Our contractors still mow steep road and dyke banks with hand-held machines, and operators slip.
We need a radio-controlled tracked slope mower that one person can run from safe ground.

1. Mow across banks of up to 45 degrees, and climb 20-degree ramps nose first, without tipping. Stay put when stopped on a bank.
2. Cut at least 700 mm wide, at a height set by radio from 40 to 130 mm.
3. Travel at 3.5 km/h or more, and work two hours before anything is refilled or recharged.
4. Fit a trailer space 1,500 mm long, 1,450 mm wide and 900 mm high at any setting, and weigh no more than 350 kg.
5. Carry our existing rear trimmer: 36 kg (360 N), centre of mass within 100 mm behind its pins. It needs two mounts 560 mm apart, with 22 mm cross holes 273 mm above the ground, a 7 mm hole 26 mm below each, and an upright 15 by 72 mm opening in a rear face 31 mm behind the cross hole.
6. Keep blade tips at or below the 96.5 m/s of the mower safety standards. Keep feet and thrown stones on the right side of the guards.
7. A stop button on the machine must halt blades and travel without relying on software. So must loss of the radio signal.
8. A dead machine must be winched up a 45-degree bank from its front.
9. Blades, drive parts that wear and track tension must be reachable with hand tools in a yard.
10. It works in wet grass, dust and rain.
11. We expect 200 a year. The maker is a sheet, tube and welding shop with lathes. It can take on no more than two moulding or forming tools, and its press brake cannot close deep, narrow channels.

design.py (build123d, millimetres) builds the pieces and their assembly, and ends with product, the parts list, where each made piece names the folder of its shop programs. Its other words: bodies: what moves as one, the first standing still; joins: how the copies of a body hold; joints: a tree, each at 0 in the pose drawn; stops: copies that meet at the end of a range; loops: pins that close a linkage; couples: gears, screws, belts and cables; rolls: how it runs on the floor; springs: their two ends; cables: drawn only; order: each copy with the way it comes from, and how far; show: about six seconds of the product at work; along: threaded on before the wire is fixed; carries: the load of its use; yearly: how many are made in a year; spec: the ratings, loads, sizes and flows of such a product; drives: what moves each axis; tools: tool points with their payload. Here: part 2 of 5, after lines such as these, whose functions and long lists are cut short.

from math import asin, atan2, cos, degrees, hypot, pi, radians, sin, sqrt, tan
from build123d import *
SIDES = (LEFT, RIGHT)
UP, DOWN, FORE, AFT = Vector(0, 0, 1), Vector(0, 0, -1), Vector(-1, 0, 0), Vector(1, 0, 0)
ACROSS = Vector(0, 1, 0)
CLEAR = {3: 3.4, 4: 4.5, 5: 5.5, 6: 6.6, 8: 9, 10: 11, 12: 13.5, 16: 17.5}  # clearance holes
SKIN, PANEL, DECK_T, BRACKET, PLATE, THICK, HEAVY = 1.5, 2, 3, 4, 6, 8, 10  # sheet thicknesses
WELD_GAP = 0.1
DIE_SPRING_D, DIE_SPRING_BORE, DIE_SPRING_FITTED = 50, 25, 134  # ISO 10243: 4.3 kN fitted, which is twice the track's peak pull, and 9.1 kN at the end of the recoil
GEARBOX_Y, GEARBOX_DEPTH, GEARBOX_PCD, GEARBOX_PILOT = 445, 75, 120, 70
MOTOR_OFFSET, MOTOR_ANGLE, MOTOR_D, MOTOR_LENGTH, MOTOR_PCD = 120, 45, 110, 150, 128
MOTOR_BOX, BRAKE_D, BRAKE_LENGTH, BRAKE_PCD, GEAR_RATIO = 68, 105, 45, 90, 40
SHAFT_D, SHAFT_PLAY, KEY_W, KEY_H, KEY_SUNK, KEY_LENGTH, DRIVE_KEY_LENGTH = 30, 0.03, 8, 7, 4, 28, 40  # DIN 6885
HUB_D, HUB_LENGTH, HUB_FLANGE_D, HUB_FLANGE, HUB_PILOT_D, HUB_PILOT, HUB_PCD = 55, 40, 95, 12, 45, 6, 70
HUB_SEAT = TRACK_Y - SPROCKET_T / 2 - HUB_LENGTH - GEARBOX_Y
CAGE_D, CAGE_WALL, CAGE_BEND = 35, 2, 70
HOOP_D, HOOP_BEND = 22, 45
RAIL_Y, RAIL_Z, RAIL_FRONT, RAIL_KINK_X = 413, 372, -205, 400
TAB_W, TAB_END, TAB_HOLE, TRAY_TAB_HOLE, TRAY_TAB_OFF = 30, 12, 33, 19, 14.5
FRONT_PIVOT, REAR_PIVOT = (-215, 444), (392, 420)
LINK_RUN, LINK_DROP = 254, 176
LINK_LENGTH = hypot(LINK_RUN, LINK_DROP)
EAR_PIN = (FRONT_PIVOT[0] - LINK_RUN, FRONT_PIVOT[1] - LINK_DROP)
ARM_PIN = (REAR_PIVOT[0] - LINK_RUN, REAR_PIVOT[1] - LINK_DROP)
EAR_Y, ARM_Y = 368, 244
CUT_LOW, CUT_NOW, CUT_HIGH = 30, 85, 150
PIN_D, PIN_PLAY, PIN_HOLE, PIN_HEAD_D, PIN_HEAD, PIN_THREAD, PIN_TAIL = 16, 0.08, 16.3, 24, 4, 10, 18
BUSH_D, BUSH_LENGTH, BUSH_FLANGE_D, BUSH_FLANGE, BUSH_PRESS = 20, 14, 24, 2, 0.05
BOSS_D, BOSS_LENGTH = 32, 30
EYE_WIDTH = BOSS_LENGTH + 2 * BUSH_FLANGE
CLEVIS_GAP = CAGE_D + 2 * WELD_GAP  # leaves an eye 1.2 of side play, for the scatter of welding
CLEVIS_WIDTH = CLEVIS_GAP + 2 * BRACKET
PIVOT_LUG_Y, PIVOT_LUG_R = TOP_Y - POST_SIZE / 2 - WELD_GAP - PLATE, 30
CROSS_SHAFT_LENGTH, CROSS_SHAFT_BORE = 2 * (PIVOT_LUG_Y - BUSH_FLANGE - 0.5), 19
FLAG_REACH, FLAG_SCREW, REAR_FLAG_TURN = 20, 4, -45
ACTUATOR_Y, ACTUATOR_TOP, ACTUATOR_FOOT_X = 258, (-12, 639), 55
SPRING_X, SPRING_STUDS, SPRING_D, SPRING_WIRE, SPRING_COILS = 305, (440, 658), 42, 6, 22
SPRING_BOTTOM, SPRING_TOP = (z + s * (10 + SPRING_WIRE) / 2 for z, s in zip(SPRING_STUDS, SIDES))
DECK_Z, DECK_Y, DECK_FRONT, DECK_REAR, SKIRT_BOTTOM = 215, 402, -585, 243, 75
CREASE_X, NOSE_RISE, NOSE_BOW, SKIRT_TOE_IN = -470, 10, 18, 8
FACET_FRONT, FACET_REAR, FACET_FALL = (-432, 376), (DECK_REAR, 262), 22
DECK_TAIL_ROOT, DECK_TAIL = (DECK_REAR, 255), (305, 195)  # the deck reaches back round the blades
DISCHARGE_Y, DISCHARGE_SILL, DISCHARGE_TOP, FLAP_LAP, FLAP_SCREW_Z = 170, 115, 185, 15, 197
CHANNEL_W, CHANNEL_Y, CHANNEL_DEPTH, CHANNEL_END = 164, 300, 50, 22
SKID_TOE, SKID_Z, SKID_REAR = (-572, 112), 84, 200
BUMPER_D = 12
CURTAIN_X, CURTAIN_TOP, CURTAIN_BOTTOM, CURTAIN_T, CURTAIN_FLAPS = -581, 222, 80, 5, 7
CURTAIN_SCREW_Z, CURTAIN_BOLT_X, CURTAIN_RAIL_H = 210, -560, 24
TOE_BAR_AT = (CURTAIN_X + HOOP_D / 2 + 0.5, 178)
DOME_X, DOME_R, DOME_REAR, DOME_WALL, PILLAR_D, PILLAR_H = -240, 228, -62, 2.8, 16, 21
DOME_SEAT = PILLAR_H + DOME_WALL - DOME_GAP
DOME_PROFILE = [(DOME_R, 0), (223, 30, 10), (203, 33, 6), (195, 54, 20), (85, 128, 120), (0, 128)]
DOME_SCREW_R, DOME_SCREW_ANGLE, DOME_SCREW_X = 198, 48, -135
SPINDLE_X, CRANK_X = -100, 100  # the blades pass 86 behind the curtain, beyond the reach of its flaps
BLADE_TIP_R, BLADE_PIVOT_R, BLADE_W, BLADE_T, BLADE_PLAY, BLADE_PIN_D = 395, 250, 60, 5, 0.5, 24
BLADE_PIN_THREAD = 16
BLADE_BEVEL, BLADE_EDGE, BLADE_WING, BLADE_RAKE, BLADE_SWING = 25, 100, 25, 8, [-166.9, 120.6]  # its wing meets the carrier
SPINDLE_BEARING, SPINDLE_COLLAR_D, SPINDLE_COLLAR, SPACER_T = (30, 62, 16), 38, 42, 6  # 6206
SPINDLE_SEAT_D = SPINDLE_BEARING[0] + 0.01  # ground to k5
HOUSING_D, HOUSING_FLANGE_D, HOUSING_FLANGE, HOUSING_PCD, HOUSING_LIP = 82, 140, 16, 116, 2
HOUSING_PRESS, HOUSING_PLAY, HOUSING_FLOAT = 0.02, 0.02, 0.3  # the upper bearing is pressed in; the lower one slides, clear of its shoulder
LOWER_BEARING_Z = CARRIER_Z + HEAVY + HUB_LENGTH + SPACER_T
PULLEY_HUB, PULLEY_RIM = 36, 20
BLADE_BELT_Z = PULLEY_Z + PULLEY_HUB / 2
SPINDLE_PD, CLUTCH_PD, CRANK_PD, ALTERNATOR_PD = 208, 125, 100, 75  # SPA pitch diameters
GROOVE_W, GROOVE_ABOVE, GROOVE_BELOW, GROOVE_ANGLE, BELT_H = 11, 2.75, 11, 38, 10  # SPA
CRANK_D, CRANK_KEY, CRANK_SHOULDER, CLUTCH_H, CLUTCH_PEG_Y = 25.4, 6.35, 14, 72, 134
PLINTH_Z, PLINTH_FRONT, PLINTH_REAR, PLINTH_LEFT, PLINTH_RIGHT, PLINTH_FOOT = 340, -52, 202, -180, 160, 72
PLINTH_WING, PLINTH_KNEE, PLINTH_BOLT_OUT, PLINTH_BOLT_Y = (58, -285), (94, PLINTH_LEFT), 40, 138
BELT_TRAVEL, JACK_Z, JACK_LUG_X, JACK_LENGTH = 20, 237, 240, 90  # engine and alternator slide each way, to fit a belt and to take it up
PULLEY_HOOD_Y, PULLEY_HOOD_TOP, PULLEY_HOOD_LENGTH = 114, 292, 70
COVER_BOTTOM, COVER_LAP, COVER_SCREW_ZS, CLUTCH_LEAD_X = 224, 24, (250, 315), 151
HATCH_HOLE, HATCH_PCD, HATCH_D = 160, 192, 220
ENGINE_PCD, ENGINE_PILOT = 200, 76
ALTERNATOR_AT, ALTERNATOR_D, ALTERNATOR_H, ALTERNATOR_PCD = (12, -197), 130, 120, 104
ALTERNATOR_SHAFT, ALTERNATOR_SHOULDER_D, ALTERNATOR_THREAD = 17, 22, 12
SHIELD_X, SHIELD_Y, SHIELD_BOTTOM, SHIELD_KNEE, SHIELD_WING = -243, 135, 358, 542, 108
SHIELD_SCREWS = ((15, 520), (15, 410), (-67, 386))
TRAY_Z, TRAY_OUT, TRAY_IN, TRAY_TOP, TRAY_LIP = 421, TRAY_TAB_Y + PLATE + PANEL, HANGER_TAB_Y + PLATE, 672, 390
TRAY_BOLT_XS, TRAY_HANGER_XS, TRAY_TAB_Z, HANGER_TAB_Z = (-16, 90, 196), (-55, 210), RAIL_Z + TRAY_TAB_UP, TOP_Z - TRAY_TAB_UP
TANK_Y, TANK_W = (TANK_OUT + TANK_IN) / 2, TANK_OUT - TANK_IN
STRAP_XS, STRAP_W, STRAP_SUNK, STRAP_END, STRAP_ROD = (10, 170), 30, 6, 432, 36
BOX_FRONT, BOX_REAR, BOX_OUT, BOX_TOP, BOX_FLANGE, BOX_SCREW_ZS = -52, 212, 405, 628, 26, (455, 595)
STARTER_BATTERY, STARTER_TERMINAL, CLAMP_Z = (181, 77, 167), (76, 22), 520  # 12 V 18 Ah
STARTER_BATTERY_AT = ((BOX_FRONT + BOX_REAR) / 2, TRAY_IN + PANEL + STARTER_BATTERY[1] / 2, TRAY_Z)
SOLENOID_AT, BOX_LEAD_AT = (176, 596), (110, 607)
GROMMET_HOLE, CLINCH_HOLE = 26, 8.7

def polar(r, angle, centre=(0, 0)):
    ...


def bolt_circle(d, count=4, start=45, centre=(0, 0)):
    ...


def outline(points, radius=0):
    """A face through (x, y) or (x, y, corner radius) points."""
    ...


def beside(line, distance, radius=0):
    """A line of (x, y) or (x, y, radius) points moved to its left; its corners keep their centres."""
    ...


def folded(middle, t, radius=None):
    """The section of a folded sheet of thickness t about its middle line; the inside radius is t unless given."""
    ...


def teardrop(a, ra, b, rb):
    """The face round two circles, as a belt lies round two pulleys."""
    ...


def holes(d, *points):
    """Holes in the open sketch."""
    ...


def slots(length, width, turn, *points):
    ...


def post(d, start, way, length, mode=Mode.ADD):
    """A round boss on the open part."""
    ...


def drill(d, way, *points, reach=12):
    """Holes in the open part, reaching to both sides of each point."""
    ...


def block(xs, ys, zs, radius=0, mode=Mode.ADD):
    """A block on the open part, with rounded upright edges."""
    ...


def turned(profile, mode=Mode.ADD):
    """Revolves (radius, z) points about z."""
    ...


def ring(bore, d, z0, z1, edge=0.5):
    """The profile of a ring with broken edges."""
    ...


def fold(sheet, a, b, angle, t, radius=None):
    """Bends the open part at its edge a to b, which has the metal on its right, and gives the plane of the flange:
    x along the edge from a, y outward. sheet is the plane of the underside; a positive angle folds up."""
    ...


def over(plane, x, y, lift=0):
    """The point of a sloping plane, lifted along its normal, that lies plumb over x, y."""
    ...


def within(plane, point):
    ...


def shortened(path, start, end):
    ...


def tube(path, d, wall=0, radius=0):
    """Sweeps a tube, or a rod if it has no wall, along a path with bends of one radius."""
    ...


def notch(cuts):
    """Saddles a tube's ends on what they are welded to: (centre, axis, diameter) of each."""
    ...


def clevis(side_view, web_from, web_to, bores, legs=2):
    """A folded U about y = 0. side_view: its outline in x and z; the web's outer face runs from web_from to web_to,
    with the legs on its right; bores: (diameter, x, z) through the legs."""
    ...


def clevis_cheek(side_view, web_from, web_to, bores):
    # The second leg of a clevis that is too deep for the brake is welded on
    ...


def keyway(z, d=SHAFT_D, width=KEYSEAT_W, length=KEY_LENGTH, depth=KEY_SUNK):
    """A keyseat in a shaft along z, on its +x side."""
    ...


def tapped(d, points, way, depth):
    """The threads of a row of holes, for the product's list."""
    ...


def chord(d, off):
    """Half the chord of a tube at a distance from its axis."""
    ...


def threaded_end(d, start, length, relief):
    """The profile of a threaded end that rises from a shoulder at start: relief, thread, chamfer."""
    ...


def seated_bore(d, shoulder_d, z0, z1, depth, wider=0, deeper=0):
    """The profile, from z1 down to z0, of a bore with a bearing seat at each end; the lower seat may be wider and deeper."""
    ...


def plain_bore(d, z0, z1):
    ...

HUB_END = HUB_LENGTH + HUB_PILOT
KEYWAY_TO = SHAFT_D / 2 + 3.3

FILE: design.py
# The gear motor lies about its output axis: z outboard from the mounting face, x toward the motor.
GEARBOX_THREADS = tapped(10, [(*p, 0) for p in bolt_circle(GEARBOX_PCD, start=0)], DOWN, 20) + tapped(
    6, [(*p, -GEARBOX_DEPTH) for p in bolt_circle(MOTOR_PCD, start=0, centre=(MOTOR_OFFSET, 0))], UP, 13)
OUTPUT_END = HUB_SEAT + HUB_END - 2


def thread_holes(threads):
    for t in threads:
        way = Vector(t["to"]) - Vector(t["from"])
        post(t["d"], t["from"], way, way.length, Mode.SUBTRACT)


def make_gearbox():
    with BuildPart() as case:
        extrude(Pos(0, 0, -GEARBOX_DEPTH) * teardrop((0, 0), 82, (MOTOR_OFFSET, 0), 72), GEARBOX_DEPTH - 8)
        fillet(case.edges().group_by(Axis.Z)[-1], 12)
        post(140, (0, 0, -8), UP, 8)
        post(GEARBOX_PILOT, (0, 0, 0), UP, HUB_SEAT - 6)
        post(70, (MOTOR_OFFSET, 0, -8), UP, 4)
        extrude(Pos(0, 0, -58) * teardrop((0, 0), 76, (MOTOR_OFFSET, 0), 50), 32, mode=Mode.SUBTRACT)
        post(40.1, (0, 0, -70), UP, 70 + HUB_SEAT, Mode.SUBTRACT)
        post(25.1, (MOTOR_OFFSET, 0, -GEARBOX_DEPTH), UP, GEARBOX_DEPTH - 14, Mode.SUBTRACT)
        thread_holes(GEARBOX_THREADS)
    return case.part


def make_gearbox_output():
    with BuildPart() as shaft:
        post(40, (0, 0, -69.9), UP, 69.9 + HUB_SEAT)
        post(148, (0, 0, -57.9), UP, 31.8)
        post(SHAFT_D - SHAFT_PLAY, (0, 0, HUB_SEAT), UP, OUTPUT_END - HUB_SEAT)
        keyway(HUB_SEAT + HUB_END / 2 - 2, length=DRIVE_KEY_LENGTH)
        post(10, (0, 0, OUTPUT_END), DOWN, 25, Mode.SUBTRACT)
    return shaft.part


def make_gearbox_input():
    """The planetary first stage, about the motor's axis."""
    with BuildPart() as stage:
        post(25, (0, 0, -GEARBOX_DEPTH + 1), UP, GEARBOX_DEPTH - 16)
        post(90, (0, 0, -57.9), UP, 31.8)
        post(14, (0, 0, -GEARBOX_DEPTH), UP, 30, Mode.SUBTRACT)
    return stage.part


MOTOR_THREADS = tapped(5, [(*p, -MOTOR_LENGTH) for p in bolt_circle(BRAKE_PCD, 3, 60)], UP, 11)


def make_motor():
    """About its flange; the shaft points along z, and x is up."""
    with BuildPart() as motor:
        post(MOTOR_D, (0, 0, 0), DOWN, MOTOR_LENGTH)
        post(142, (0, 0, 0), DOWN, 10)
        block((30, MOTOR_BOX), (-38, 38), (-MOTOR_LENGTH, 50 - MOTOR_LENGTH), 5)  # terminal box
        post(62, (0, 0, -20), DOWN, MOTOR_LENGTH - 40, Mode.SUBTRACT)
        post(17.1, (0, 0, 0), DOWN, MOTOR_LENGTH, Mode.SUBTRACT)
        drill(CLEAR[6], UP, *bolt_circle(MOTOR_PCD))
        thread_holes(MOTOR_THREADS)
    return motor.part


def make_motor_rotor():
    with BuildPart() as rotor:
        post(14, (0, 0, 0), UP, 28)
        post(17, (0, 0, 0), DOWN, MOTOR_LENGTH + 30)
        post(61, (0, 0, -20.1), DOWN, MOTOR_LENGTH - 40.2)
    return rotor.part


def make_brake():
    with BuildPart() as brake:
        turned([(9, 0), (BRAKE_D / 2, 0), (BRAKE_D / 2, -10), (36, -10), (36, -BRAKE_LENGTH, 5), (0, -BRAKE_LENGTH), (0, -32), (9, -32)])
        drill(CLEAR[5], UP, *bolt_circle(BRAKE_PCD, 3, 60))
    return brake.part


# ---------------------------------------------------------------- deck lift

LINK_SPAN = hypot(LINK_LENGTH, RAIL_Y - EAR_Y)
LINK_SKEW = degrees(atan2(RAIL_Y - EAR_Y, LINK_LENGTH))
LINK = shortened([(0, 0, 0), (0, 0, LINK_SPAN)], 11, 11)
LINK_NOTCHES = [((0, 0, z), Vector(0, cos(radians(LINK_SKEW)), sin(radians(LINK_SKEW))), BOSS_D) for z in (0, LINK_SPAN)]
BOSS = ring(BUSH_D, BOSS_D, -BOSS_LENGTH / 2, BOSS_LENGTH / 2)
PIN_GRIP = CLEVIS_WIDTH - 0.2
PIN = [(0, -PIN_HEAD), (PIN_HEAD_D / 2 - 1, -PIN_HEAD), (PIN_HEAD_D / 2, 1 - PIN_HEAD), (PIN_HEAD_D / 2, 0), ((PIN_D - PIN_PLAY) / 2, 0), ((PIN_D - PIN_PLAY) / 2, PIN_GRIP - 1),
       (PIN_D / 2 - 0.6, PIN_GRIP), *threaded_end(PIN_THREAD, PIN_GRIP, PIN_TAIL, 2.5)]
PIN_FLATS = 19
PIVOT_ROD_LENGTH, PIVOT_ROD_TAP = 2 * (PIVOT_LUG_Y + PLATE), 22


def make_link():
    with BuildPart() as link:
        tube(LINK, HOOP_D, CAGE_WALL)
        notch(LINK_NOTCHES)
    return link.part


def make_boss():
    with BuildPart() as boss:
        turned(BOSS)
    return boss.part


def make_pin():
    with BuildPart() as pin:
        turned(PIN)
        for s in SIDES:
            block((-PIN_HEAD_D, PIN_HEAD_D), sorted((s * PIN_FLATS / 2, s * PIN_HEAD_D)), (-PIN_HEAD, 0), mode=Mode.SUBTRACT)
    return pin.part


def make_flag():
    with BuildPart() as flag:
        with BuildSketch():
            add(teardrop((0, 0), 15, (0, -FLAG_REACH), 9))
            holes(10.5, (0, 0))
            holes(CLEAR[FLAG_SCREW], (0, -FLAG_REACH))
        extrude(amount=DECK_T)
    return flag.part


def make_lift_arm():
    """About the cross shaft's axis; it arches over the cage's cross tube."""
    pin, tip = (-LINK_RUN, -LINK_DROP), 23
    with BuildPart() as arm:
        with BuildSketch():
            add(outline([(24, -23, 22), (24, 28, 23), (-120, 42, 50), polar(tip, 144, pin), polar(tip, -36, pin), (-96, -8, 40), (-40, -10, 30), (-10, -23, 20)]))
            with Locations(pin):
                Circle(tip)
            holes(BOSS_D + 2 * WELD_GAP, (0, 0), pin)
            holes(CLEAR[10], (SPRING_X - REAR_PIVOT[0], SPRING_STUDS[0] - REAR_PIVOT[1]))
        extrude(amount=HEAVY)
    return arm.part


def make_cross_shaft():
    # Joins the two lift arms, and turns on the pivot rod
    half = CROSS_SHAFT_LENGTH / 2
    with BuildPart() as shaft:
        tube([(0, 0, -half), (0, 0, half)], BOSS_D, (BOSS_D - CROSS_SHAFT_BORE) / 2)
        drill(BUSH_D, UP, (0, 0, -half), (0, 0, half), reach=BUSH_LENGTH + 6)
    return shaft.part


PIVOT_ROD_THREADS = tapped(10, [(0, 0, 0)], UP, PIVOT_ROD_TAP) + tapped(10, [(0, 0, PIVOT_ROD_LENGTH)], DOWN, PIVOT_ROD_TAP)


def make_pivot_rod():
    # Stands still between the pivot lugs
    with BuildPart() as rod:
        post(PIN_D - PIN_PLAY, (0, 0, 0), UP, PIVOT_ROD_LENGTH)
        thread_holes(PIVOT_ROD_THREADS)
    return rod.part


def make_bush():
    seat = (BUSH_D + BUSH_PRESS) / 2
    with BuildPart() as bush:
        turned([(PIN_D / 2, BUSH_FLANGE), (BUSH_FLANGE_D / 2, BUSH_FLANGE), (BUSH_FLANGE_D / 2, 0), (seat, 0), (seat, 0.5 - BUSH_LENGTH),
                (BUSH_D / 2 - 0.3, -BUSH_LENGTH), (PIN_D / 2, -BUSH_LENGTH)])
    return bush.part


def deck_shift(cut):
    """How far the deck stands behind and above its drawn place at a height of cut."""
    rise = cut - CUT_NOW
    return LINK_RUN - sqrt(LINK_LENGTH**2 - (LINK_DROP - rise) ** 2), rise


def actuator_length(cut):
    back, rise = deck_shift(cut)
    return hypot(ACTUATOR_FOOT_X + back - ACTUATOR_TOP[0], ARM_PIN[1] + rise - ACTUATOR_TOP[1])


def eye(z):
    post(30, (0, -EYE_WIDTH / 2, z), ACROSS, EYE_WIDTH)
    drill(PIN_D, ACROSS, (0, 0, z), reach=CLEVIS_GAP)


def make_actuator():
    """About its upper pin; the rod leaves along -z."""
    tube_end = actuator_length(CUT_HIGH) - 36
    with BuildPart() as case:
        post(24, (0, 0, 0), DOWN, 50)
        eye(0)
        extrude(Pos(0, 0, -92) * teardrop((56, 0), 31, (0, 0), 25), 44)
        post(58, (56, 0, -92), DOWN, 115)
        post(42, (0, 0, -92), DOWN, tube_end - 92)
        post(25.1, (0, 0, -tube_end), UP, tube_end - 70, Mode.SUBTRACT)
    return case.part


def make_actuator_rod():
    """About its lower pin."""
    with BuildPart() as rod:
        post(25, (0, 0, 0), UP, actuator_length(CUT_HIGH) - 71)
        eye(0)
    return rod.part


def make_balance_spring():
    """Along z from the wire of its lower hook."""
    r, length = (SPRING_D - SPRING_WIRE) / 2, SPRING_TOP - SPRING_BOTTOM
    body = length - 4 * r
    with BuildPart() as spring:
        coil = Edge.make_helix(body / SPRING_COILS, body, r, center=(0, 0, 2 * r))
        add(Solid.sweep(Face(Wire.make_circle(SPRING_WIRE / 2, Plane(coil @ 0, z_dir=coil % 0))), coil, is_frenet=True), clean=False)
    hooks = []
    for end, way in ((0, 1), (length, -1)):
        path = Wire([Edge.make_line((r, 0, end + way * 2 * r), (r, 0, end + way * r)), Edge.make_three_point_arc((r, 0, end + way * r), (0, 0, end), (-r, 0, end + way * r))])
        hooks.append(Solid.sweep(Face(Wire.make_circle(SPRING_WIRE / 2 - 0.1, Plane((r, 0, end + way * 2 * r)))), path))
    return spring.part.fuse(*hooks)


def make_die_spring():
    with BuildPart() as spring:
        turned(ring(DIE_SPRING_BORE, DIE_SPRING_D, 0, DIE_SPRING_FITTED))
    return spring.part


# ---------------------------------------------------------------- deck: its plates lie in the machine's frame

DECK_UNDER = Plane.XY.offset(DECK_Z - DECK_T)
FRONT_FOOT_BOLTS = [(PLINTH_FRONT - PLINTH_BOLT_OUT, y) for y in (PLINTH_WING[1] + 20, -PLINTH_BOLT_Y, PLINTH_BOLT_Y)]
REAR_FOOT_BOLTS = [(PLINTH_REAR + PLINTH_BOLT_OUT, s * PLINTH_BOLT_Y) for s in SIDES]
PLINTH_BOLTS = FRONT_FOOT_BOLTS + REAR_FOOT_BOLTS
REAR_WALL = [(DECK_REAR, DECK_Y - WELD_GAP), DECK_TAIL_ROOT, DECK_TAIL]
REAR_WALL += [(x, -y) for x, y in REAR_WALL[::-1]]
DOME_SCREWS = [p for s in SIDES for p in (polar(DOME_SCREW_R, 180 + s * DOME_SCREW_ANGLE, (DOME_X, 0)), (DOME_SCREW_X, s * DOME_SCREW_R))]
HOUSING_BOLTS = bolt_circle(HOUSING_PCD, 6, 30)
HATCH_BOLTS = bolt_circle(HATCH_PCD, centre=(CRANK_X, 0))


def skirt_y(x):
    """The skirts' inner faces."""
    return DECK_Y - max(CREASE_X - x, 0) * tan(radians(SKIRT_TOE_IN))


def nose_z(x):
    """The deck's upper face on its centre line."""
    return DECK_Z + max(CREASE_X - x, 0) * tan(radians(NOSE_RISE))


def facet_z(x, y):
    """The upper face of a sloping side facet."""
    way = (Vector(FACET_REAR) - Vector(FACET_FRONT)).normalized()
    out = way.cross(Vector(x, y) - Vector(FACET_FRONT)).Z - 2 * DECK_T * tan(radians(FACET_FALL / 2))
    return DECK_Z - max(out, 0) * tan(radians(FACET_FALL))


def make_deck_top():
    edge, relief = DECK_Y - WELD_GAP, FACET_FRONT[0] - 4
    crease = CREASE_X + DECK_T * tan(radians(NOSE_RISE / 2))
    half = [(crease, edge), (relief, edge), (relief, FACET_FRONT[1] - 3), (FACET_FRONT[0] - 0.5, FACET_FRONT[1] - 3), FACET_FRONT, (FACET_REAR[0] - 0.5, FACET_REAR[1]), (DECK_REAR - 1, FACET_REAR[1] - 3),
            *[p[:2] for p in beside(REAR_WALL, -0.4)[1:3]]]
    with BuildPart() as top:
        with BuildSketch(DECK_UNDER):
            add(outline(half + [(x, -y) for x, y in half[::-1]]))
            holes(HOUSING_D + 0.5, (SPINDLE_X, 0))
            holes(CLEAR[8], *[(SPINDLE_X + x, y) for x, y in HOUSING_BOLTS])
            holes(HATCH_HOLE, (CRANK_X, 0))
            holes(CLEAR[8], *HATCH_BOLTS, *PLINTH_BOLTS)
        extrude(amount=DECK_T)
        nose = fold(DECK_UNDER, (crease, -edge), (crease, edge), NOSE_RISE, DECK_T)
        corner = [within(nose, over(nose, DECK_FRONT, s * (skirt_y(DECK_FRONT) - 0.3), DECK_T)) for s in SIDES]
        bow = within(nose, over(nose, DECK_FRONT - NOSE_BOW, 0, DECK_T))
        with BuildSketch(nose):
            with BuildLine():
                Polyline(corner[0], (0, 0), (2 * edge, 0), corner[1])
                ThreePointArc(corner[1], bow, corner[0])
            make_face()
        extrude(amount=DECK_T)
        for s in SIDES:
            line = [(x, s * y) for x, y in (half[4], half[5])][::s]
            facet = fold(DECK_UNDER, *line, -FACET_FALL, DECK_T)
            rim = [within(facet, over(facet, x, s * edge, DECK_T)) for x in (FACET_FRONT[0] + 4, DECK_REAR - 0.3)][::s]
            extrude(facet * outline([(0, 0), ((Vector(line[1]) - Vector(line[0])).length, 0), rim[1], rim[0]]), DECK_T, dir=facet.z_dir)
    return top.part


def make_deck_channel():
    # Welded under the deck; it carries the spindle against the shaking of a folded blade. About the spindle's axis
    half = (CHANNEL_W - DECK_T) / 2
    with BuildPart() as channel:
        extrude(Plane.XZ * folded([(-half, -CHANNEL_DEPTH), (-half, -DECK_T / 2), (half, -DECK_T / 2), (half, -CHANNEL_DEPTH)], DECK_T), CHANNEL_Y, both=True)
        side = [(CHANNEL_Y, 0), (CHANNEL_Y, -CHANNEL_END, 4), (HOUSING_FLANGE_D / 2, -CHANNEL_DEPTH)]
        extrude(Plane.YZ * outline(side + [(-p[0], *p[1:]) for p in side[::-1]]), CHANNEL_W, both=True, mode=Mode.INTERSECT)
        drill(HOUSING_D + 0.5, UP, (0, 0, 0))
        drill(CLEAR[8], UP, *HOUSING_BOLTS, *[(x - SPINDLE_X, y) for x, y in FRONT_FOOT_BOLTS])
    return channel.part


def make_jack_lug():
    # The blade belt's jack screw lies in its slot; about the middle of its foot
    axis, half = JACK_Z - DECK_Z, CLEAR[10] / 2
    with BuildPart() as lug:
        with BuildSketch():
            add(outline([(-26, 0), (26, 0), (18, axis + 14, 4), (half, axis + 14, 2), (half, axis - half, half - 0.5), (-half, axis - half, half - 0.5), (-half, axis + 14, 2), (-18, axis + 14, 4)]))
        extrude(amount=THICK)
    return lug.part


TOE_BAR_HALF = skirt_y(TOE_BAR_AT[0]) - WELD_GAP


def make_toe_bar():
    # Backs the curtain, and holds its flaps and a boot off the blades
    with BuildPart() as bar:
        tube([(0, -DECK_Y, 0), (0, DECK_Y, 0)], HOOP_D, CAGE_WALL)
        for s in SIDES:
            split(bisect_by=Plane((0, s * TOE_BAR_HALF, 0), z_dir=-skirt_normal(s)))
    return bar.part


def make_hatch():
    # Under the crankshaft: clutch and belts are changed through its opening
    with BuildPart() as hatch:
        with BuildSketch():
            Circle(HATCH_D / 2)
            holes(CLEAR[8], *bolt_circle(HATCH_PCD))
        extrude(amount=DECK_T)
    return hatch.part


def make_right_skirt():
    inside, rear = Plane((0, DECK_Y, 0), x_dir=FORE, z_dir=ACROSS), DECK_REAR + DECK_T
    slope = cos(radians(SKIRT_TOE_IN))
    start = CREASE_X + DECK_T * tan(radians(SKIRT_TOE_IN / 2))
    with BuildPart() as skirt:
        with BuildSketch(inside):
            add(outline([(-start, SKIRT_BOTTOM), (-start, DECK_Z), (4 - FACET_FRONT[0], DECK_Z), (-FACET_FRONT[0] - 4, facet_z(FACET_FRONT[0] + 4, DECK_Y)),
                         (-rear, facet_z(rear, DECK_Y)), (-rear, SKIRT_BOTTOM, 10)]))
        extrude(amount=DECK_T)
        toe = fold(inside, (-start, DECK_Z), (-start, SKIRT_BOTTOM), -SKIRT_TOE_IN, DECK_T)
        with BuildSketch(toe):
            add(outline([(DECK_Z - z, (CREASE_X - x) / slope, r) for x, z, r in ((CREASE_X, DECK_Z, 0), (DECK_FRONT, nose_z(DECK_FRONT), 3), (DECK_FRONT, 190, 0),
                                                                                  (SKID_TOE[0], SKID_TOE[1] - 9, 8), (CREASE_X, SKIRT_BOTTOM, 0))]))
            holes(CLEAR[8], *[(DECK_Z - z, (CREASE_X - CURTAIN_BOLT_X) / slope) for z in (CURTAIN_SCREW_Z, 156)])
        extrude(amount=DECK_T)
    return skirt.part


def make_left_skirt():
    with BuildPart() as skirt:
        add(mirror(make_right_skirt(), Plane.XZ, mode=Mode.PRIVATE))
    return skirt.part


FLAP_HALF = DISCHARGE_Y + FLAP_LAP
FLAP_SCREWS = [(k - 1.5) * 110 for k in range(4)]
REAR_FLAP = [(s * FLAP_HALF, z - FLAP_SCREW_Z, 4) for s in SIDES for z in (DISCHARGE_SILL - FLAP_LAP, FLAP_SCREW_Z + 12)[::s]]


def make_rear_wall():
    # The grass leaves by its window, over a sill that stands above the blades
    edge = DECK_Y - WELD_GAP
    half = [(edge, SKIRT_BOTTOM), (edge, facet_z(DECK_REAR, edge)), (FACET_REAR[1] + 1, DECK_Z)]
    with BuildPart() as wall:
        extrude(folded([p[:2] for p in beside(REAR_WALL, DECK_T / 2)], DECK_T), DECK_Z, dir=UP)
        with BuildSketch(Plane.YZ):
            add(outline(half + [(-y, z) for y, z in half[::-1]]))
            add(outline([(-DISCHARGE_Y, DISCHARGE_SILL), (DISCHARGE_Y, DISCHARGE_SILL), (DISCHARGE_Y, DISCHARGE_TOP), (-DISCHARGE_Y, DISCHARGE_TOP)], 15), mode=Mode.SUBTRACT)
            holes(CLEAR[6], *[(y, FLAP_SCREW_Z) for y in FLAP_SCREWS])
        extrude(amount=2 * DECK_REAR, mode=Mode.INTERSECT)
    return wall.part


def make_rear_flap():
    # Laps the window all round, so it swings outward only
    return rubber_sheet(REAR_FLAP, FLAP_SCREWS)


def make_flap_strip():
    return clamping_strip(FLAP_HALF, FLAP_SCREWS)


def ear_clevis():
    """About the front link's lower pin."""
    def foot(x):
        return x - EAR_PIN[0], nose_z(x) - EAR_PIN[1] + WELD_GAP

    slope, web_from = 31, (-99, -13)
    web_to = polar(98, slope, web_from)
    return [web_from, web_to, polar(10, slope - 90, web_to), (22, 14, 12), foot(-438), foot(CREASE_X), foot(-562), polar(10, slope - 90, web_from)], web_from, web_to, [(PIN_HOLE, 0, 0)]


def make_ear():
    with BuildPart() as ear:
        clevis(*ear_clevis(), legs=1)
    return ear.part


def make_ear_cheek():
    return clevis_cheek(*ear_clevis())


SKID_OUT = DECK_T + HOOP_D / 2 + 0.3
SKID_TOE_WAY = Vector(SKID_TOE[0] - CREASE_X, skirt_y(SKID_TOE[0]) - DECK_Y, SKID_TOE[1] - SKID_Z)
SKID = [(SKID_TOE_WAY.X, 0, hypot(SKID_TOE_WAY.Y, SKID_TOE_WAY.Z)), (0, 0, 0), (SKID_REAR - CREASE_X, 0, 0)]


def make_skid():
    """About its bend."""
    with BuildPart() as skid:
        tube(SKID, HOOP_D, CAGE_WALL, HOOP_BEND)
    return skid.part


BUMPER_HALF = skirt_y(DECK_FRONT) - 0.3
BUMPER_SAG = NOSE_BOW / cos(radians(NOSE_RISE))
BUMPER_R = (BUMPER_HALF**2 + BUMPER_SAG**2) / (2 * BUMPER_SAG) + BUMPER_D / 2 + WELD_GAP
BUMPER_SWEEP = 2 * degrees(asin(BUMPER_HALF / BUMPER_R))


def make_bumper():
    """A bowed rod on the deck's front edge, about its middle."""
    with BuildPart() as rod:
        path = Edge.make_three_point_arc(*[polar(BUMPER_R, 180 + k * BUMPER_SWEEP / 2, (BUMPER_R, 0)) for k in (-1, 0, 1)])
        sweep(Face(Wire.make_circle(BUMPER_D / 2, Plane(path @ 0, z_dir=path % 0))), path)
    return rod.part


CURTAIN_HALF = 381
FLAP_W = 2 * CURTAIN_HALF / CURTAIN_FLAPS
CURTAIN_SCREWS = [(k - (CURTAIN_FLAPS - 1) / 2) * FLAP_W for k in range(0, CURTAIN_FLAPS, 2)]


def make_curtain_rail():
    # Its ends lie on the skirts; about the machine's x and y
    def inside(x):
        return skirt_y(x) - DECK_T / 2 / cos(radians(SKIRT_TOE_IN))

    front, back = CURTAIN_X + DECK_T / 2, CURTAIN_BOLT_X + 14
    with BuildPart() as rail:
        with BuildSketch():
            add(folded([(back, -inside(back)), (front, -inside(front)), (front, inside(front)), (back, inside(back))], DECK_T))
        extrude(amount=CURTAIN_RAIL_H / 2, both=True)
        drill(CLEAR[6], AFT, *[(front, y, 0) for y in CURTAIN_SCREWS])
        for s in SIDES:
            drill(CLEAR[8], skirt_normal(s), (CURTAIN_BOLT_X, s * skirt_y(CURTAIN_BOLT_X), 0))
    return rail.part


def skirt_normal(side):
    return Vector(-sin(radians(SKIRT_TOE_IN)), side * cos(radians(SKIRT_TOE_IN)), 0)


CURTAIN_HEM = CURTAIN_BOTTOM - CURTAIN_SCREW_Z
CURTAIN_SLIT = [(-10, CURTAIN_HEM, 2), (-3.5, -14, 3), (3.5, -14, 3), (10, CURTAIN_HEM, 2)]
CURTAIN = [(-CURTAIN_HALF, CURTAIN_TOP - CURTAIN_SCREW_Z, 2), (-CURTAIN_HALF, CURTAIN_HEM, 5), *[(k * FLAP_W - CURTAIN_HALF + x, y, r) for k in range(1, CURTAIN_FLAPS) for x, y, r in CURTAIN_SLIT],
           (CURTAIN_HALF, CURTAIN_HEM, 5), (CURTAIN_HALF, CURTAIN_TOP - CURTAIN_SCREW_Z, 2)]


def rubber_sheet(edge, screws):
    """About the middle of its row of screws."""
    with BuildPart() as sheet:
        with BuildSketch():
            add(outline(edge))
            holes(CLEAR[6], *[(y, 0) for y in screws])
        extrude(amount=CURTAIN_T)
    return sheet.part


def clamping_strip(half, screws):
    with BuildPart() as strip:
        with BuildSketch():
            RectangleRounded(2 * half, CURTAIN_RAIL_H - 2, 3)
            holes(CLEAR[6], *[(y, 0) for y in screws])
        extrude(amount=PANEL)
    return strip.part


def make_curtain():
    return rubber_sheet(CURTAIN, CURTAIN_SCREWS)


def make_curtain_strip():
    return clamping_strip(CURTAIN_HALF, CURTAIN_SCREWS)

def dome_body(inset, rear, sunk=0):
    """The dome's outer shape, or what lies a wall's thickness inside it; about the centre of its round nose."""
    profile = beside(DOME_PROFILE, inset)
    (r0, z0, _), (r1, z1, _) = profile[:2]
    half = outline([(0, -sunk), (r0 + (r1 - r0) * (-sunk - z0) / (z1 - z0), -sunk), *profile[1:]])
    with BuildPart() as body:
        revolve(Plane.YZ * half, Axis.Z, 180)
        extrude([Plane.YZ * half, Rot(0, 0, 180) * (Plane.YZ * half)], rear - DOME_X, dir=AFT)
        pocket = outline([(0, DOME_SEAT - inset), (13 + inset * 0.8, DOME_SEAT - inset, 3 + inset), (27 + inset * 1.03, DOME_SEAT + 60), (0, DOME_SEAT + 60)])
        add([Solid.revolve(Pos(x - DOME_X, y) * (Plane.XZ * pocket), 360, Axis((x - DOME_X, y, 0), UP)) for x, y in DOME_SCREWS], mode=Mode.SUBTRACT)
        fillet(body.edges(Select.NEW), 7 - inset)
    return body.part


def make_dome():
    with BuildPart() as dome:
        add(dome_body(0, DOME_REAR))
        add(dome_body(DOME_WALL, DOME_REAR + 5, 5), mode=Mode.SUBTRACT)
        drill(7, UP, *[(x - DOME_X, y, DOME_SEAT) for x, y in DOME_SCREWS], reach=6)
    return dome.part


def make_dome_pillar():
    # Carries a screw of the dome
    with BuildPart() as pillar:
        turned([(3, 0), (PILLAR_D / 2, 0), (PILLAR_D / 2, PILLAR_H), (3, PILLAR_H)])
    return pillar.part


# ---------------------------------------------------------------- blade drive

HOUSING_Z = LOWER_BEARING_Z - HOUSING_LIP
HOUSING_H = SPINDLE_COLLAR + 2 * (SPINDLE_BEARING[2] + HOUSING_LIP)
HOUSING_SEAT = DECK_Z - 2 * DECK_T - HOUSING_Z
HOUSING = [(HOUSING_D / 2 - 2, 0), (HOUSING_D / 2, 2), (HOUSING_D / 2, HOUSING_SEAT - HOUSING_FLANGE), (HOUSING_FLANGE_D / 2, HOUSING_SEAT - HOUSING_FLANGE), (HOUSING_FLANGE_D / 2, HOUSING_SEAT),
           (HOUSING_D / 2, HOUSING_SEAT), (HOUSING_D / 2, HOUSING_H - 1), (HOUSING_D / 2 - 1, HOUSING_H),
           *seated_bore(SPINDLE_BEARING[1] - HOUSING_PRESS, 55, 0, HOUSING_H, SPINDLE_BEARING[2] + HOUSING_LIP, HOUSING_PRESS + HOUSING_PLAY, HOUSING_FLOAT)]


def make_spindle_housing():
    # Bolted under the deck and its channel, with a bearing at each end
    with BuildPart() as housing:
        turned(HOUSING)
        drill(8, UP, *[(*p, HOUSING_SEAT) for p in HOUSING_BOLTS], reach=HOUSING_FLANGE)
    return housing.part


def spindle_end(hub):
    """The profile from the collar's middle to the end that carries a hub of this length."""
    collar, seat, r = SPINDLE_COLLAR / 2, SPINDLE_COLLAR / 2 + SPINDLE_BEARING[2], (SHAFT_D - SHAFT_PLAY) / 2
    end = seat + SPACER_T + hub - 2
    return [(SPINDLE_COLLAR_D / 2, collar), (SPINDLE_SEAT_D / 2, collar), (SPINDLE_SEAT_D / 2, seat), (r, seat + 1), (r, end - 1), (r - 1, end), (0, end)]


SPINDLE = [(r, -z) for r, z in spindle_end(HUB_END)[::-1]] + spindle_end(PULLEY_HUB)
SPINDLE_KEYS = [way * (SPINDLE_COLLAR / 2 + SPINDLE_BEARING[2] + SPACER_T + hub / 2 - 2) for way, hub in ((-1, HUB_END), (1, PULLEY_HUB))]
SPINDLE_THREADS = tapped(10, [(0, 0, SPINDLE[0][1])], UP, 24) + tapped(10, [(0, 0, SPINDLE[-1][1])], DOWN, 24)
SPINDLE_SPACER = ring(SHAFT_D + 0.2, 40, 0, SPACER_T, 0.3)


def make_spindle():
    # About the middle of its collar
    with BuildPart() as spindle:
        turned(SPINDLE)
        for z in SPINDLE_KEYS:
            keyway(z)
        thread_holes(SPINDLE_THREADS)
    return spindle.part


def make_spindle_spacer():
    # Between a bearing and its hub
    with BuildPart() as spacer:
        turned(SPINDLE_SPACER)
    return spacer.part


def groove_width(above):
    return GROOVE_W + 2 * above * tan(radians(GROOVE_ANGLE / 2))


def rim_profile(pitch_d, z):
    """The rising profile of a pulley's rim with one SPA groove at height z."""
    out, root = pitch_d / 2 + GROOVE_ABOVE, pitch_d / 2 - GROOVE_BELOW
    mouth, floor = groove_width(GROOVE_ABOVE) / 2, groove_width(-GROOVE_BELOW) / 2
    return [(out, z - PULLEY_RIM / 2), (out, z - mouth), (root, z - floor), (root, z + floor), (out, z + mouth), (out, z + PULLEY_RIM / 2)]


def pulley_profile(pitch_d, bore, hub):
    rim = rim_profile(pitch_d, hub / 2)
    return [(HUB_D / 2, 0), (HUB_D / 2, rim[0][1]), *rim, (HUB_D / 2, rim[-1][1]), (HUB_D / 2, hub), *plain_bore(bore, 0, hub)]


CRANK_PULLEY_HUB, CRANK_KEYWAY_TO = 24, CRANK_D / 2 + 3
SPINDLE_PULLEY = pulley_profile(SPINDLE_PD, SHAFT_D, PULLEY_HUB)
CRANK_PULLEY = pulley_profile(CRANK_PD, CRANK_D, CRANK_PULLEY_HUB)
CHARGE_BELT_Z = PLINTH_Z - CRANK_SHOULDER - CRANK_PULLEY_HUB / 2
CLUTCH_TOP = PLINTH_Z - CRANK_SHOULDER - CRANK_PULLEY_HUB


def make_spindle_pulley():
    # Keyed to the top of the spindle
    with BuildPart() as pulley:
        turned(SPINDLE_PULLEY)
        block((0, KEYWAY_TO), (-KEY_W / 2, KEY_W / 2), (0, PULLEY_HUB), mode=Mode.SUBTRACT)
    return pulley.part


def make_crank_pulley():
    # For a 1 inch crankshaft with a 1/4 inch key
    with BuildPart() as pulley:
        turned(CRANK_PULLEY)
        block((0, CRANK_KEYWAY_TO), (-CRANK_KEY / 2, CRANK_KEY / 2), (0, CRANK_PULLEY_HUB), mode=Mode.SUBTRACT)
    return pulley.part


def v_belt(a, pitch_a, b, pitch_b):
    path = teardrop(a, pitch_a / 2, b, pitch_b / 2).outer_wire()
    run = path.edges().filter_by(GeomType.LINE)[0]
    out = (run % 0.5).cross(UP)
    out *= 1 if out.dot(run @ 0.5 - Vector(a)) > 0 else -1
    section = [run @ 0 + out * above + UP * (s * (groove_width(above) / 2 - 0.02)) for above, s in ((GROOVE_ABOVE, -1), (GROOVE_ABOVE, 1), (GROOVE_ABOVE - BELT_H, 1), (GROOVE_ABOVE - BELT_H, -1))]
    with BuildPart() as belt:
        sweep(Face(Wire.make_polygon(section)), path)
    return belt.part


def make_blade_belt():
    return v_belt((SPINDLE_X, 0), SPINDLE_PD, (CRANK_X, 0), CLUTCH_PD)


def make_charge_belt():
    return v_belt((CRANK_X, 0), CRANK_PD, ALTERNATOR_AT, ALTERNATOR_PD)


def make_carrier():
    # The bar on which the two blades swing
    half = [(BLADE_PIVOT_R + 28, -28, 26), (BLADE_PIVOT_R + 28, 28, 26), (0, 56, 200)]
    with BuildPart() as carrier:
        with BuildSketch():
            add(outline(half + [(-x, -y, r) for x, y, r in half]))
            holes(HUB_PILOT_D + 0.4, (0, 0))
            holes(CLEAR[10], *bolt_circle(HUB_PCD))
            holes(BLADE_PIN_THREAD, (BLADE_PIVOT_R, 0), (-BLADE_PIVOT_R, 0))
        extrude(amount=HEAVY)
    return carrier.part


BLADE_REACH = chord(2 * BLADE_TIP_R, BLADE_W / 2 + BLADE_WING) - BLADE_PIVOT_R
BLADE_LAND = 0.4


def make_blade():
    # About its pin; it cuts with its -y edge, and its wing lifts the grass
    half, root = BLADE_W / 2, BLADE_REACH - 70
    with BuildPart() as blade:
        with BuildSketch():
            add(outline([(-half, -half, half - 1), (BLADE_REACH, -half), (BLADE_REACH, half - 12), (root, half - 12), (root, half - 18), (root - 8, half - 18), (root - 24, half, 6), (-half, half, half - 1)]))
            holes(BLADE_PIN_D + 0.4, (0, 0))
        extrude(amount=BLADE_T)
        wing = fold(Plane.XY, (root, half - 12), (BLADE_REACH, half - 12), 30, BLADE_T, 3 * BLADE_T)
        extrude(wing * outline([(0, 0), (BLADE_REACH - root, 0), (BLADE_REACH - root - BLADE_RAKE, BLADE_WING, 4), (0, BLADE_WING, 8)]), BLADE_T, dir=wing.z_dir)
        bevel = outline([(-half, BLADE_LAND), (-half + BLADE_T / tan(radians(BLADE_BEVEL)), BLADE_T + BLADE_LAND), (-half, BLADE_T + BLADE_LAND)])
        extrude(Plane.YZ.offset(BLADE_REACH - BLADE_EDGE) * bevel, BLADE_EDGE, dir=AFT, mode=Mode.SUBTRACT)
    return blade.part


BLADE_PIN_HEAD_D, BLADE_PIN_HEAD, BLADE_PIN_FLATS, BLADE_PIN_NECK, BLADE_PIN_TAIL = 36, 5, 30, BLADE_T + BLADE_PLAY, 27
BLADE_PIN_SPIGOT, BLADE_PIN_SPIGOT_END = BLADE_PIN_THREAD - SHAFT_PLAY, BLADE_PIN_NECK + HEAVY - 1.5
BLADE_PIN = [(0, -BLADE_PIN_HEAD), (BLADE_PIN_HEAD_D / 2 - 2, -BLADE_PIN_HEAD), (BLADE_PIN_HEAD_D / 2, 2 - BLADE_PIN_HEAD), (BLADE_PIN_HEAD_D / 2, 0), (BLADE_PIN_D / 2, 0),
             (BLADE_PIN_D / 2, BLADE_PIN_NECK), (BLADE_PIN_SPIGOT / 2, BLADE_PIN_NECK), (BLADE_PIN_SPIGOT / 2, BLADE_PIN_SPIGOT_END),
             *threaded_end(BLADE_PIN_THREAD, BLADE_PIN_SPIGOT_END, BLADE_PIN_TAIL, 4)]


def make_blade_pin():
    # Its spigot fits a reamed hole in the carrier and takes the blade's 7 kN; a lock nut clamps its shoulder
    with BuildPart() as pin:
        turned(BLADE_PIN)
        for s in SIDES:
            block((-BLADE_PIN_HEAD_D, BLADE_PIN_HEAD_D), sorted((s * BLADE_PIN_FLATS / 2, s * BLADE_PIN_HEAD_D)), (-BLADE_PIN_HEAD, 0), mode=Mode.SUBTRACT)
    return pin.part


ENGINE_BOLTS, ALTERNATOR_BOLTS = bolt_circle(ENGINE_PCD), bolt_circle(ALTERNATOR_PCD)
PLINTH_FACES = (PLINTH_FRONT - BRACKET / 2, PLINTH_REAR + BRACKET / 2)
COVER_ENDS = list(zip(PLINTH_FACES, (PLINTH_WING[1], PLINTH_LEFT)))
COVER_SCREWS = [[(x, y + COVER_LAP / 2, z) for z in COVER_SCREW_ZS] for x, y in COVER_ENDS]
END_WALL_Y, CLUTCH_LEAD_Z = PLINTH_RIGHT - 4, CLUTCH_TOP - 14


def make_plinth():
    # Carries engine and alternator; about the machine's frame
    foot, top, wing_y, low = DECK_Z + BRACKET / 2, PLINTH_Z - BRACKET / 2, PLINTH_WING[1], COVER_BOTTOM + 1
    front, rear, travel = PLINTH_FRONT - PLINTH_FOOT, PLINTH_REAR + PLINTH_FOOT, 2 * BELT_TRAVEL
    with BuildPart() as plinth:
        with BuildSketch(Plane.XZ):
            add(folded([(front, foot), (PLINTH_FRONT, foot), (PLINTH_FRONT, top), (PLINTH_REAR, top), (PLINTH_REAR, foot), (rear, foot)], BRACKET))
        extrude(amount=-wing_y, both=True)
        with BuildSketch():
            add(outline([(front, wing_y, 6), (*PLINTH_WING, 4), (*PLINTH_KNEE, 4), (rear, PLINTH_LEFT, 6), (rear, PLINTH_RIGHT, 6), (front, PLINTH_RIGHT, 6)]))
            holes(ENGINE_PILOT + 0.5, (CRANK_X, 0))
            holes(CLEAR[10], (CRANK_X, CLUTCH_PEG_Y), *[(CRANK_X + x, y) for x, y in ENGINE_BOLTS])
            slots(ALTERNATOR_SHOULDER_D + 4 + travel, ALTERNATOR_SHOULDER_D + 4, 90, ALTERNATOR_AT)
            slots(CLEAR[8] + travel, CLEAR[8], 90, *[(ALTERNATOR_AT[0] + x, ALTERNATOR_AT[1] + y) for x, y in ALTERNATOR_BOLTS])
            slots(CLEAR[8] + travel, CLEAR[8], 0, *PLINTH_BOLTS)
        extrude(amount=PLINTH_Z, mode=Mode.INTERSECT)
        with BuildSketch(Plane.YZ.offset(front)):
            add(outline([(-PULLEY_HOOD_Y, 0), (PULLEY_HOOD_Y, 0), (PULLEY_HOOD_Y, PULLEY_HOOD_TOP, 4), (-PULLEY_HOOD_Y, PULLEY_HOOD_TOP, 4)]))  # for the spindle's pulley
            add(outline([(-245, 0), (-PLINTH_RIGHT, 0), (-PLINTH_RIGHT, low), (-245, low)]))  # for the dome's rim
        extrude(amount=PLINTH_FOOT + BRACKET, mode=Mode.SUBTRACT)
        block((PLINTH_REAR - BRACKET, rear), (-PULLEY_HOOD_Y, PULLEY_HOOD_Y), (0, low), mode=Mode.SUBTRACT)  # for the jack screw's lug
        with BuildSketch(Plane.YZ.offset(PLINTH_FACES[0])):
            add(outline([(PLINTH_RIGHT, low), (DOME_R, low, 4), (DOME_R, low + 24, 10), (PLINTH_RIGHT, PULLEY_HOOD_TOP + 12)]))  # closes the dome's end
        extrude(amount=BRACKET)
        drill(CLEAR[10], AFT, (PLINTH_REAR, 0, JACK_Z))
        drill(5, AFT, *COVER_SCREWS[0], *COVER_SCREWS[1])
    return plinth.part


def make_pulley_hood():
    # Welded to the plinth; it slides under the dome, and covers the spindle's pulley as the belt is taken up
    half, top = PULLEY_HOOD_Y + PANEL / 2, PULLEY_HOOD_TOP + PANEL / 2
    with BuildPart() as hood:
        extrude(Plane.YZ * folded([(-half, COVER_BOTTOM), (-half, top), (half, top), (half, COVER_BOTTOM)], PANEL), PULLEY_HOOD_LENGTH, dir=FORE)
    return hood.part


def make_plinth_wall():
    # Closes the plinth's right end; in side view
    front, rear, top = PLINTH_FACES[0] + BRACKET + WELD_GAP, PLINTH_FACES[1] - BRACKET - WELD_GAP, PLINTH_Z - BRACKET - WELD_GAP
    with BuildPart() as wall:
        with BuildSketch():
            add(outline([(front, COVER_BOTTOM), (rear, COVER_BOTTOM), (rear, top, BRACKET), (front, top, BRACKET)]))
            holes(GROMMET_HOLE, (CLUTCH_LEAD_X, CLUTCH_LEAD_Z))
        extrude(amount=PANEL)
    return wall.part


def make_belt_cover():
    # Closes the plinth's left end round the charge belt, and lifts out upward
    (front, wing_y), (rear, left) = COVER_ENDS
    middle = [p[:2] for p in beside([(front, wing_y), PLINTH_WING, PLINTH_KNEE, (rear, left)], -1.5 * SKIN)]
    front, rear = front - SKIN / 2, rear + SKIN / 2
    with BuildPart() as cover:
        with BuildSketch(Plane.XY.offset(COVER_BOTTOM)):
            add(folded([(front, wing_y + COVER_LAP), (front, middle[0][1]), *middle[1:3], (rear, middle[3][1]), (rear, left + COVER_LAP)], SKIN))
        extrude(amount=PLINTH_Z - COVER_BOTTOM)
        drill(CLEAR[5], AFT, *COVER_SCREWS[0], *COVER_SCREWS[1])
    return cover.part


# The engine lies about its crankshaft, on its mounting face; the cylinder points forward.
ENGINE_DECK, COVER_TOP, RECOIL_TOP = 200, 288, 345
SHIELD_BOSSES = [(SHIELD_X + SKIN - CRANK_X, y, z - PLINTH_Z) for y, z in SHIELD_SCREWS]
ENGINE_THREADS = tapped(10, [(*p, 0) for p in ENGINE_BOLTS], UP, 22) + tapped(6, SHIELD_BOSSES, AFT, 14)
CRANK_END = CLUTCH_TOP - CLUTCH_H + 3 - PLINTH_Z


def make_engine():
    with BuildPart() as engine:
        post(236, (0, 0, 0), UP, 26)
        post(ENGINE_PILOT, (0, 0, 0), DOWN, 10)
        block((-125, 125), (-112, 112), (26, ENGINE_DECK - 30), 70)
        post(280, (0, 0, ENGINE_DECK - 30), UP, 30)
        block((-290, -110), (-45, 45), (55, ENGINE_DECK), 10)  # cylinder
        for x in range(-265, -130, 14):
            block((x, x + 4), (-68, 68), (42, 185))  # cooling fins
        block((-322, -290), (-58, 58), (50, 190), 14)  # rocker cover
        block((-315, -300), (-78, -40), (36, 70))
        for boss in SHIELD_BOSSES:
            post(18, boss, AFT, 32)
        post(66, (40, 140, 50), UP, 125)  # starter motor
        block((20, 60), (100, 130), (60, 170))
        post(26, (105, -70, 100), Vector(1, -0.4, 1.6), 60)  # oil filler
        post(30.1, (0, 0, -10), UP, ENGINE_DECK + 10, Mode.SUBTRACT)
        post(150, (0, 0, 40), UP, 110, Mode.SUBTRACT)
        thread_holes(ENGINE_THREADS)
    return engine.part


def make_crankshaft():
    with BuildPart() as crank:
        post(30, (0, 0, -CRANK_SHOULDER), UP, ENGINE_DECK + CRANK_SHOULDER - 2)
        post(140, (0, 0, 40.1), UP, 109.8)
        post(CRANK_D - SHAFT_PLAY, (0, 0, CRANK_END), UP, -CRANK_SHOULDER - CRANK_END)
        block((CRANK_D / 2 - 3.6, CRANK_D), (-CRANK_KEY / 2, CRANK_KEY / 2), (CRANK_END, -CRANK_SHOULDER - 1), mode=Mode.SUBTRACT)
        post(11.1, (0, 0, CRANK_END), UP, 32, Mode.SUBTRACT)
    return crank.part


def make_crank_key():
    with BuildPart() as key:
        block((CRANK_D / 2 - 3.6, CRANK_D / 2 - 3.6 + CRANK_KEY), (-CRANK_KEY / 2, CRANK_KEY / 2), (CRANK_END + 2, -CRANK_SHOULDER - 1))
    return key.part


def make_engine_cover():
    """The fan cover with its recoil starter."""
    def plan(inset, nose):
        return outline([(150 - inset, -150 + inset, 140 - inset), (150 - inset, 150 - inset, 140 - inset), (-60, 150 - inset, 200), (-nose, 84 - inset, 55 - inset / 2),
                        (-nose, -104 + inset, 55 - inset / 2), (-60, -150 + inset, 200)]).outer_wire()

    with BuildPart() as cover:
        add(Solid.make_loft([Pos(0, 0, z) * plan(inset, nose) for z, inset, nose in ((ENGINE_DECK, 0, 312), (245, 1, 309), (270, 7, 298), (283, 18, 280), (COVER_TOP, 34, 254))]))
        turned([(0, COVER_TOP - 2), (104, COVER_TOP - 2), (100, COVER_TOP + 8), (93, COVER_TOP + 10), (84, RECOIL_TOP - 4, 10), (40, RECOIL_TOP), (0, RECOIL_TOP)])
        with PolarLocations(62, 24):
            with Locations((0, 0, RECOIL_TOP)):
                Box(28, 6, 20, mode=Mode.SUBTRACT)  # grille
        for z in (COVER_TOP + 20, COVER_TOP + 34):
            with PolarLocations(90, 12):
                with Locations((0, 0, z)):
                    Box(20, 32, 6, mode=Mode.SUBTRACT)
    return cover.part


def make_starter_grip():
    with BuildPart() as grip:
        post(14, (-20, -112, COVER_TOP), UP, 44)
        add(Solid.make_cylinder(10, 76, Plane((-56, -112, COVER_TOP + 36), z_dir=(1, 0, 0.45))))
    return grip.part


def make_air_cleaner():
    with BuildPart() as cleaner:
        block((-290, -135), (-186, -72), (132, ENGINE_DECK), 22)
        block((-280, -150), (-186, -152), (ENGINE_DECK, 255), 14)
        block((-286, -268), (-90, -45), (140, 170))
    return cleaner.part


def make_silencer():
    with BuildPart() as silencer:
        block((-322, -150), (78, 180), (45, 195), 16)
        fillet(silencer.edges().group_by(Axis.Z)[-1] + silencer.edges().group_by(Axis.Z)[0], 10)
        post(18, (-280, 45, 120), ACROSS, 40)
        post(56, (-240, 180, 145), ACROSS, 5)
        post(28, (-240, 186, 145), -ACROSS, 40, Mode.SUBTRACT)
        for z in (66, 78, 90, 102):
            block((-300, -235), (177, 181), (z, z + 5), mode=Mode.SUBTRACT)
    return silencer.part


def make_clutch():
    """Rotor, armature and pulley, about the top of its hub."""
    rim = rim_profile(CLUTCH_PD, BLADE_BELT_Z - CLUTCH_TOP)
    with BuildPart() as clutch:
        turned([(CRANK_D / 2, -CLUTCH_H), (22, -CLUTCH_H), (22, rim[0][1]), *rim, (50, rim[-1][1]), (50, -42), (74, -42), (74, -24), (20, -24), (20, -2.9), (26, -2.9), (26, 0), (CRANK_D / 2, 0)])
        block((0, CRANK_KEYWAY_TO), (-CRANK_KEY / 2, CRANK_KEY / 2), (-CLUTCH_H, 0), mode=Mode.SUBTRACT)
    return clutch.part


def make_clutch_field():
    with BuildPart() as field:
        turned([(20.05, -23.9), (72, -23.9), (72, -3), (20.05, -3)])
        block((-16, 16), (60, CLUTCH_PEG_Y + 14), (-7, -3), 6)
        drill(10.2, UP, (0, CLUTCH_PEG_Y, -5))
    return field.part


def make_crank_bolt():
    with BuildPart() as bolt:
        post(40, (0, 0, 0), UP, 4)
        extrude(Pos(0, 0, 4) * outline(bolt_circle(18.4, 6, 0)), 6)
        post(11.1, (0, 0, 0), DOWN, 30)
    return bolt.part


ALTERNATOR_THREADS = tapped(8, [(*p, 0) for p in ALTERNATOR_BOLTS], UP, 18)


def make_alternator():
    with BuildPart() as stator:
        turned([(8.55, 0), (ALTERNATOR_D / 2, 0), (ALTERNATOR_D / 2, ALTERNATOR_H, 14), (0, ALTERNATOR_H), (0, 100), (40, 100), (40, 22), (8.55, 22)])
        with PolarLocations(ALTERNATOR_D / 2, 18):
            with Locations((0, 0, 62)):
                Box(12, 9, 64, mode=Mode.SUBTRACT)
        thread_holes(ALTERNATOR_THREADS)
    return stator.part


ALTERNATOR_NUT = CHARGE_BELT_Z - PULLEY_RIM / 2 - PLINTH_Z


def make_alternator_rotor():
    shaft, shoulder, seat, tail = ALTERNATOR_SHAFT / 2, ALTERNATOR_SHOULDER_D / 2, ALTERNATOR_NUT + PULLEY_RIM, ALTERNATOR_THREAD / 2
    with BuildPart() as rotor:
        turned([(0, ALTERNATOR_NUT - 20), (tail, ALTERNATOR_NUT - 20), (tail, ALTERNATOR_NUT + 1), (shaft, ALTERNATOR_NUT + 1), (shaft, seat), (shoulder, seat), (shoulder, -1), (shaft, -1),
                (shaft, 22.1), (39.5, 22.1), (39.5, 99.9), (0, 99.9)])
    return rotor.part


def make_alternator_pulley():
    with BuildPart() as pulley:
        turned([*rim_profile(ALTERNATOR_PD, PULLEY_RIM / 2), *plain_bore(ALTERNATOR_SHAFT + SHAFT_PLAY, 0, PULLEY_RIM)])
    return pulley.part


def make_shield():
    """About the middle of its lower edge; x runs to the left, z forward from the back face."""
    height, half, brow = SHIELD_KNEE - SHIELD_BOTTOM, SHIELD_Y - 1, 58
    with BuildPart() as shield:
        with BuildSketch():
            add(outline([(-half, 0), (half, 0), (half, height - 4), (half - 4, height - 4), (half - 4, height), (4 - half, height), (4 - half, height - 4), (-half, height - 4)]))
            holes(CLEAR[6], *[(-y, z - SHIELD_BOTTOM) for y, z in SHIELD_SCREWS])
        extrude(amount=SKIN)
        top = fold(Plane.XY, (4 - half, height), (half - 4, height), -18, SKIN)
        extrude(top * outline([(0, 0), (2 * half - 8, 0), (2 * half - 8, brow, 2), (0, brow, 2)]), SKIN, dir=top.z_dir)
        wing = fold(Plane.XY, (half, height - 4), (half, 0), -18, SKIN)
        extrude(wing * outline([(0, 0), (height - 4, 0), (height - 4, SHIELD_WING, 3), (-4, SHIELD_WING), (-4, 4), (0, 4)]), SKIN, dir=wing.z_dir)
        facet = fold(wing, (-4, 4), (-4, SHIELD_WING), -18, SKIN)
        extrude(facet * outline([(0, 0), (SHIELD_WING - 4, 0), (SHIELD_WING - 50, brow, 3), (0, brow, 2)]), SKIN, dir=facet.z_dir)
        cheek = fold(Plane.XY, (-half, 0), (-half, height - 4), -18, SKIN)
        extrude(cheek * outline([(0, 0), (height - 4, 0), (height - 4, 14, 3), (0, 14, 3)]), SKIN, dir=cheek.z_dir)
    return shield.part


# ---------------------------------------------------------------- trays, tank and side box, in the machine's frame

STRAP_HALF = TANK_W / 2 - STRAP_SUNK + PANEL
STRAP_RODS = [(x, -TANK_Y + s * (STRAP_HALF + 3)) for x in STRAP_XS for s in SIDES]
BOX_SCREWS = [(x, z) for x in (BOX_FRONT - 16, BOX_REAR + 16) for z in BOX_SCREW_ZS]
LID_SCREWS = [(x, BOX_TOP + 16) for x in (BOX_FRONT + 60, BOX_REAR - 60)]
SOLENOID_SCREWS = [(SOLENOID_AT[0] + x, SOLENOID_AT[1]) for x in (-26, 26)]
CLAMP_SCREWS = [(STARTER_BATTERY_AT[0] + s * (STARTER_BATTERY[0] / 2 + 16), CLAMP_Z) for s in SIDES]


def tray(side, side_view):
    lip, shelf, wall = side * (TRAY_OUT - PANEL / 2), TRAY_Z - PANEL / 2, side * (TRAY_IN + PANEL / 2)
    extrude(Plane.YZ * folded([(lip, TRAY_LIP), (lip, shelf), (wall, shelf), (wall, TRAY_TOP)], PANEL), 300, both=True)
    extrude(Plane.XZ * outline(side_view), 2 * TRAY_OUT, both=True, mode=Mode.INTERSECT)
    drill(CLEAR[6], ACROSS, *[(x, lip, TRAY_TAB_Z + TRAY_TAB_HOLE) for x in TRAY_BOLT_XS], *[(x, wall, HANGER_TAB_Z - TRAY_TAB_HOLE) for x in TRAY_HANGER_XS])
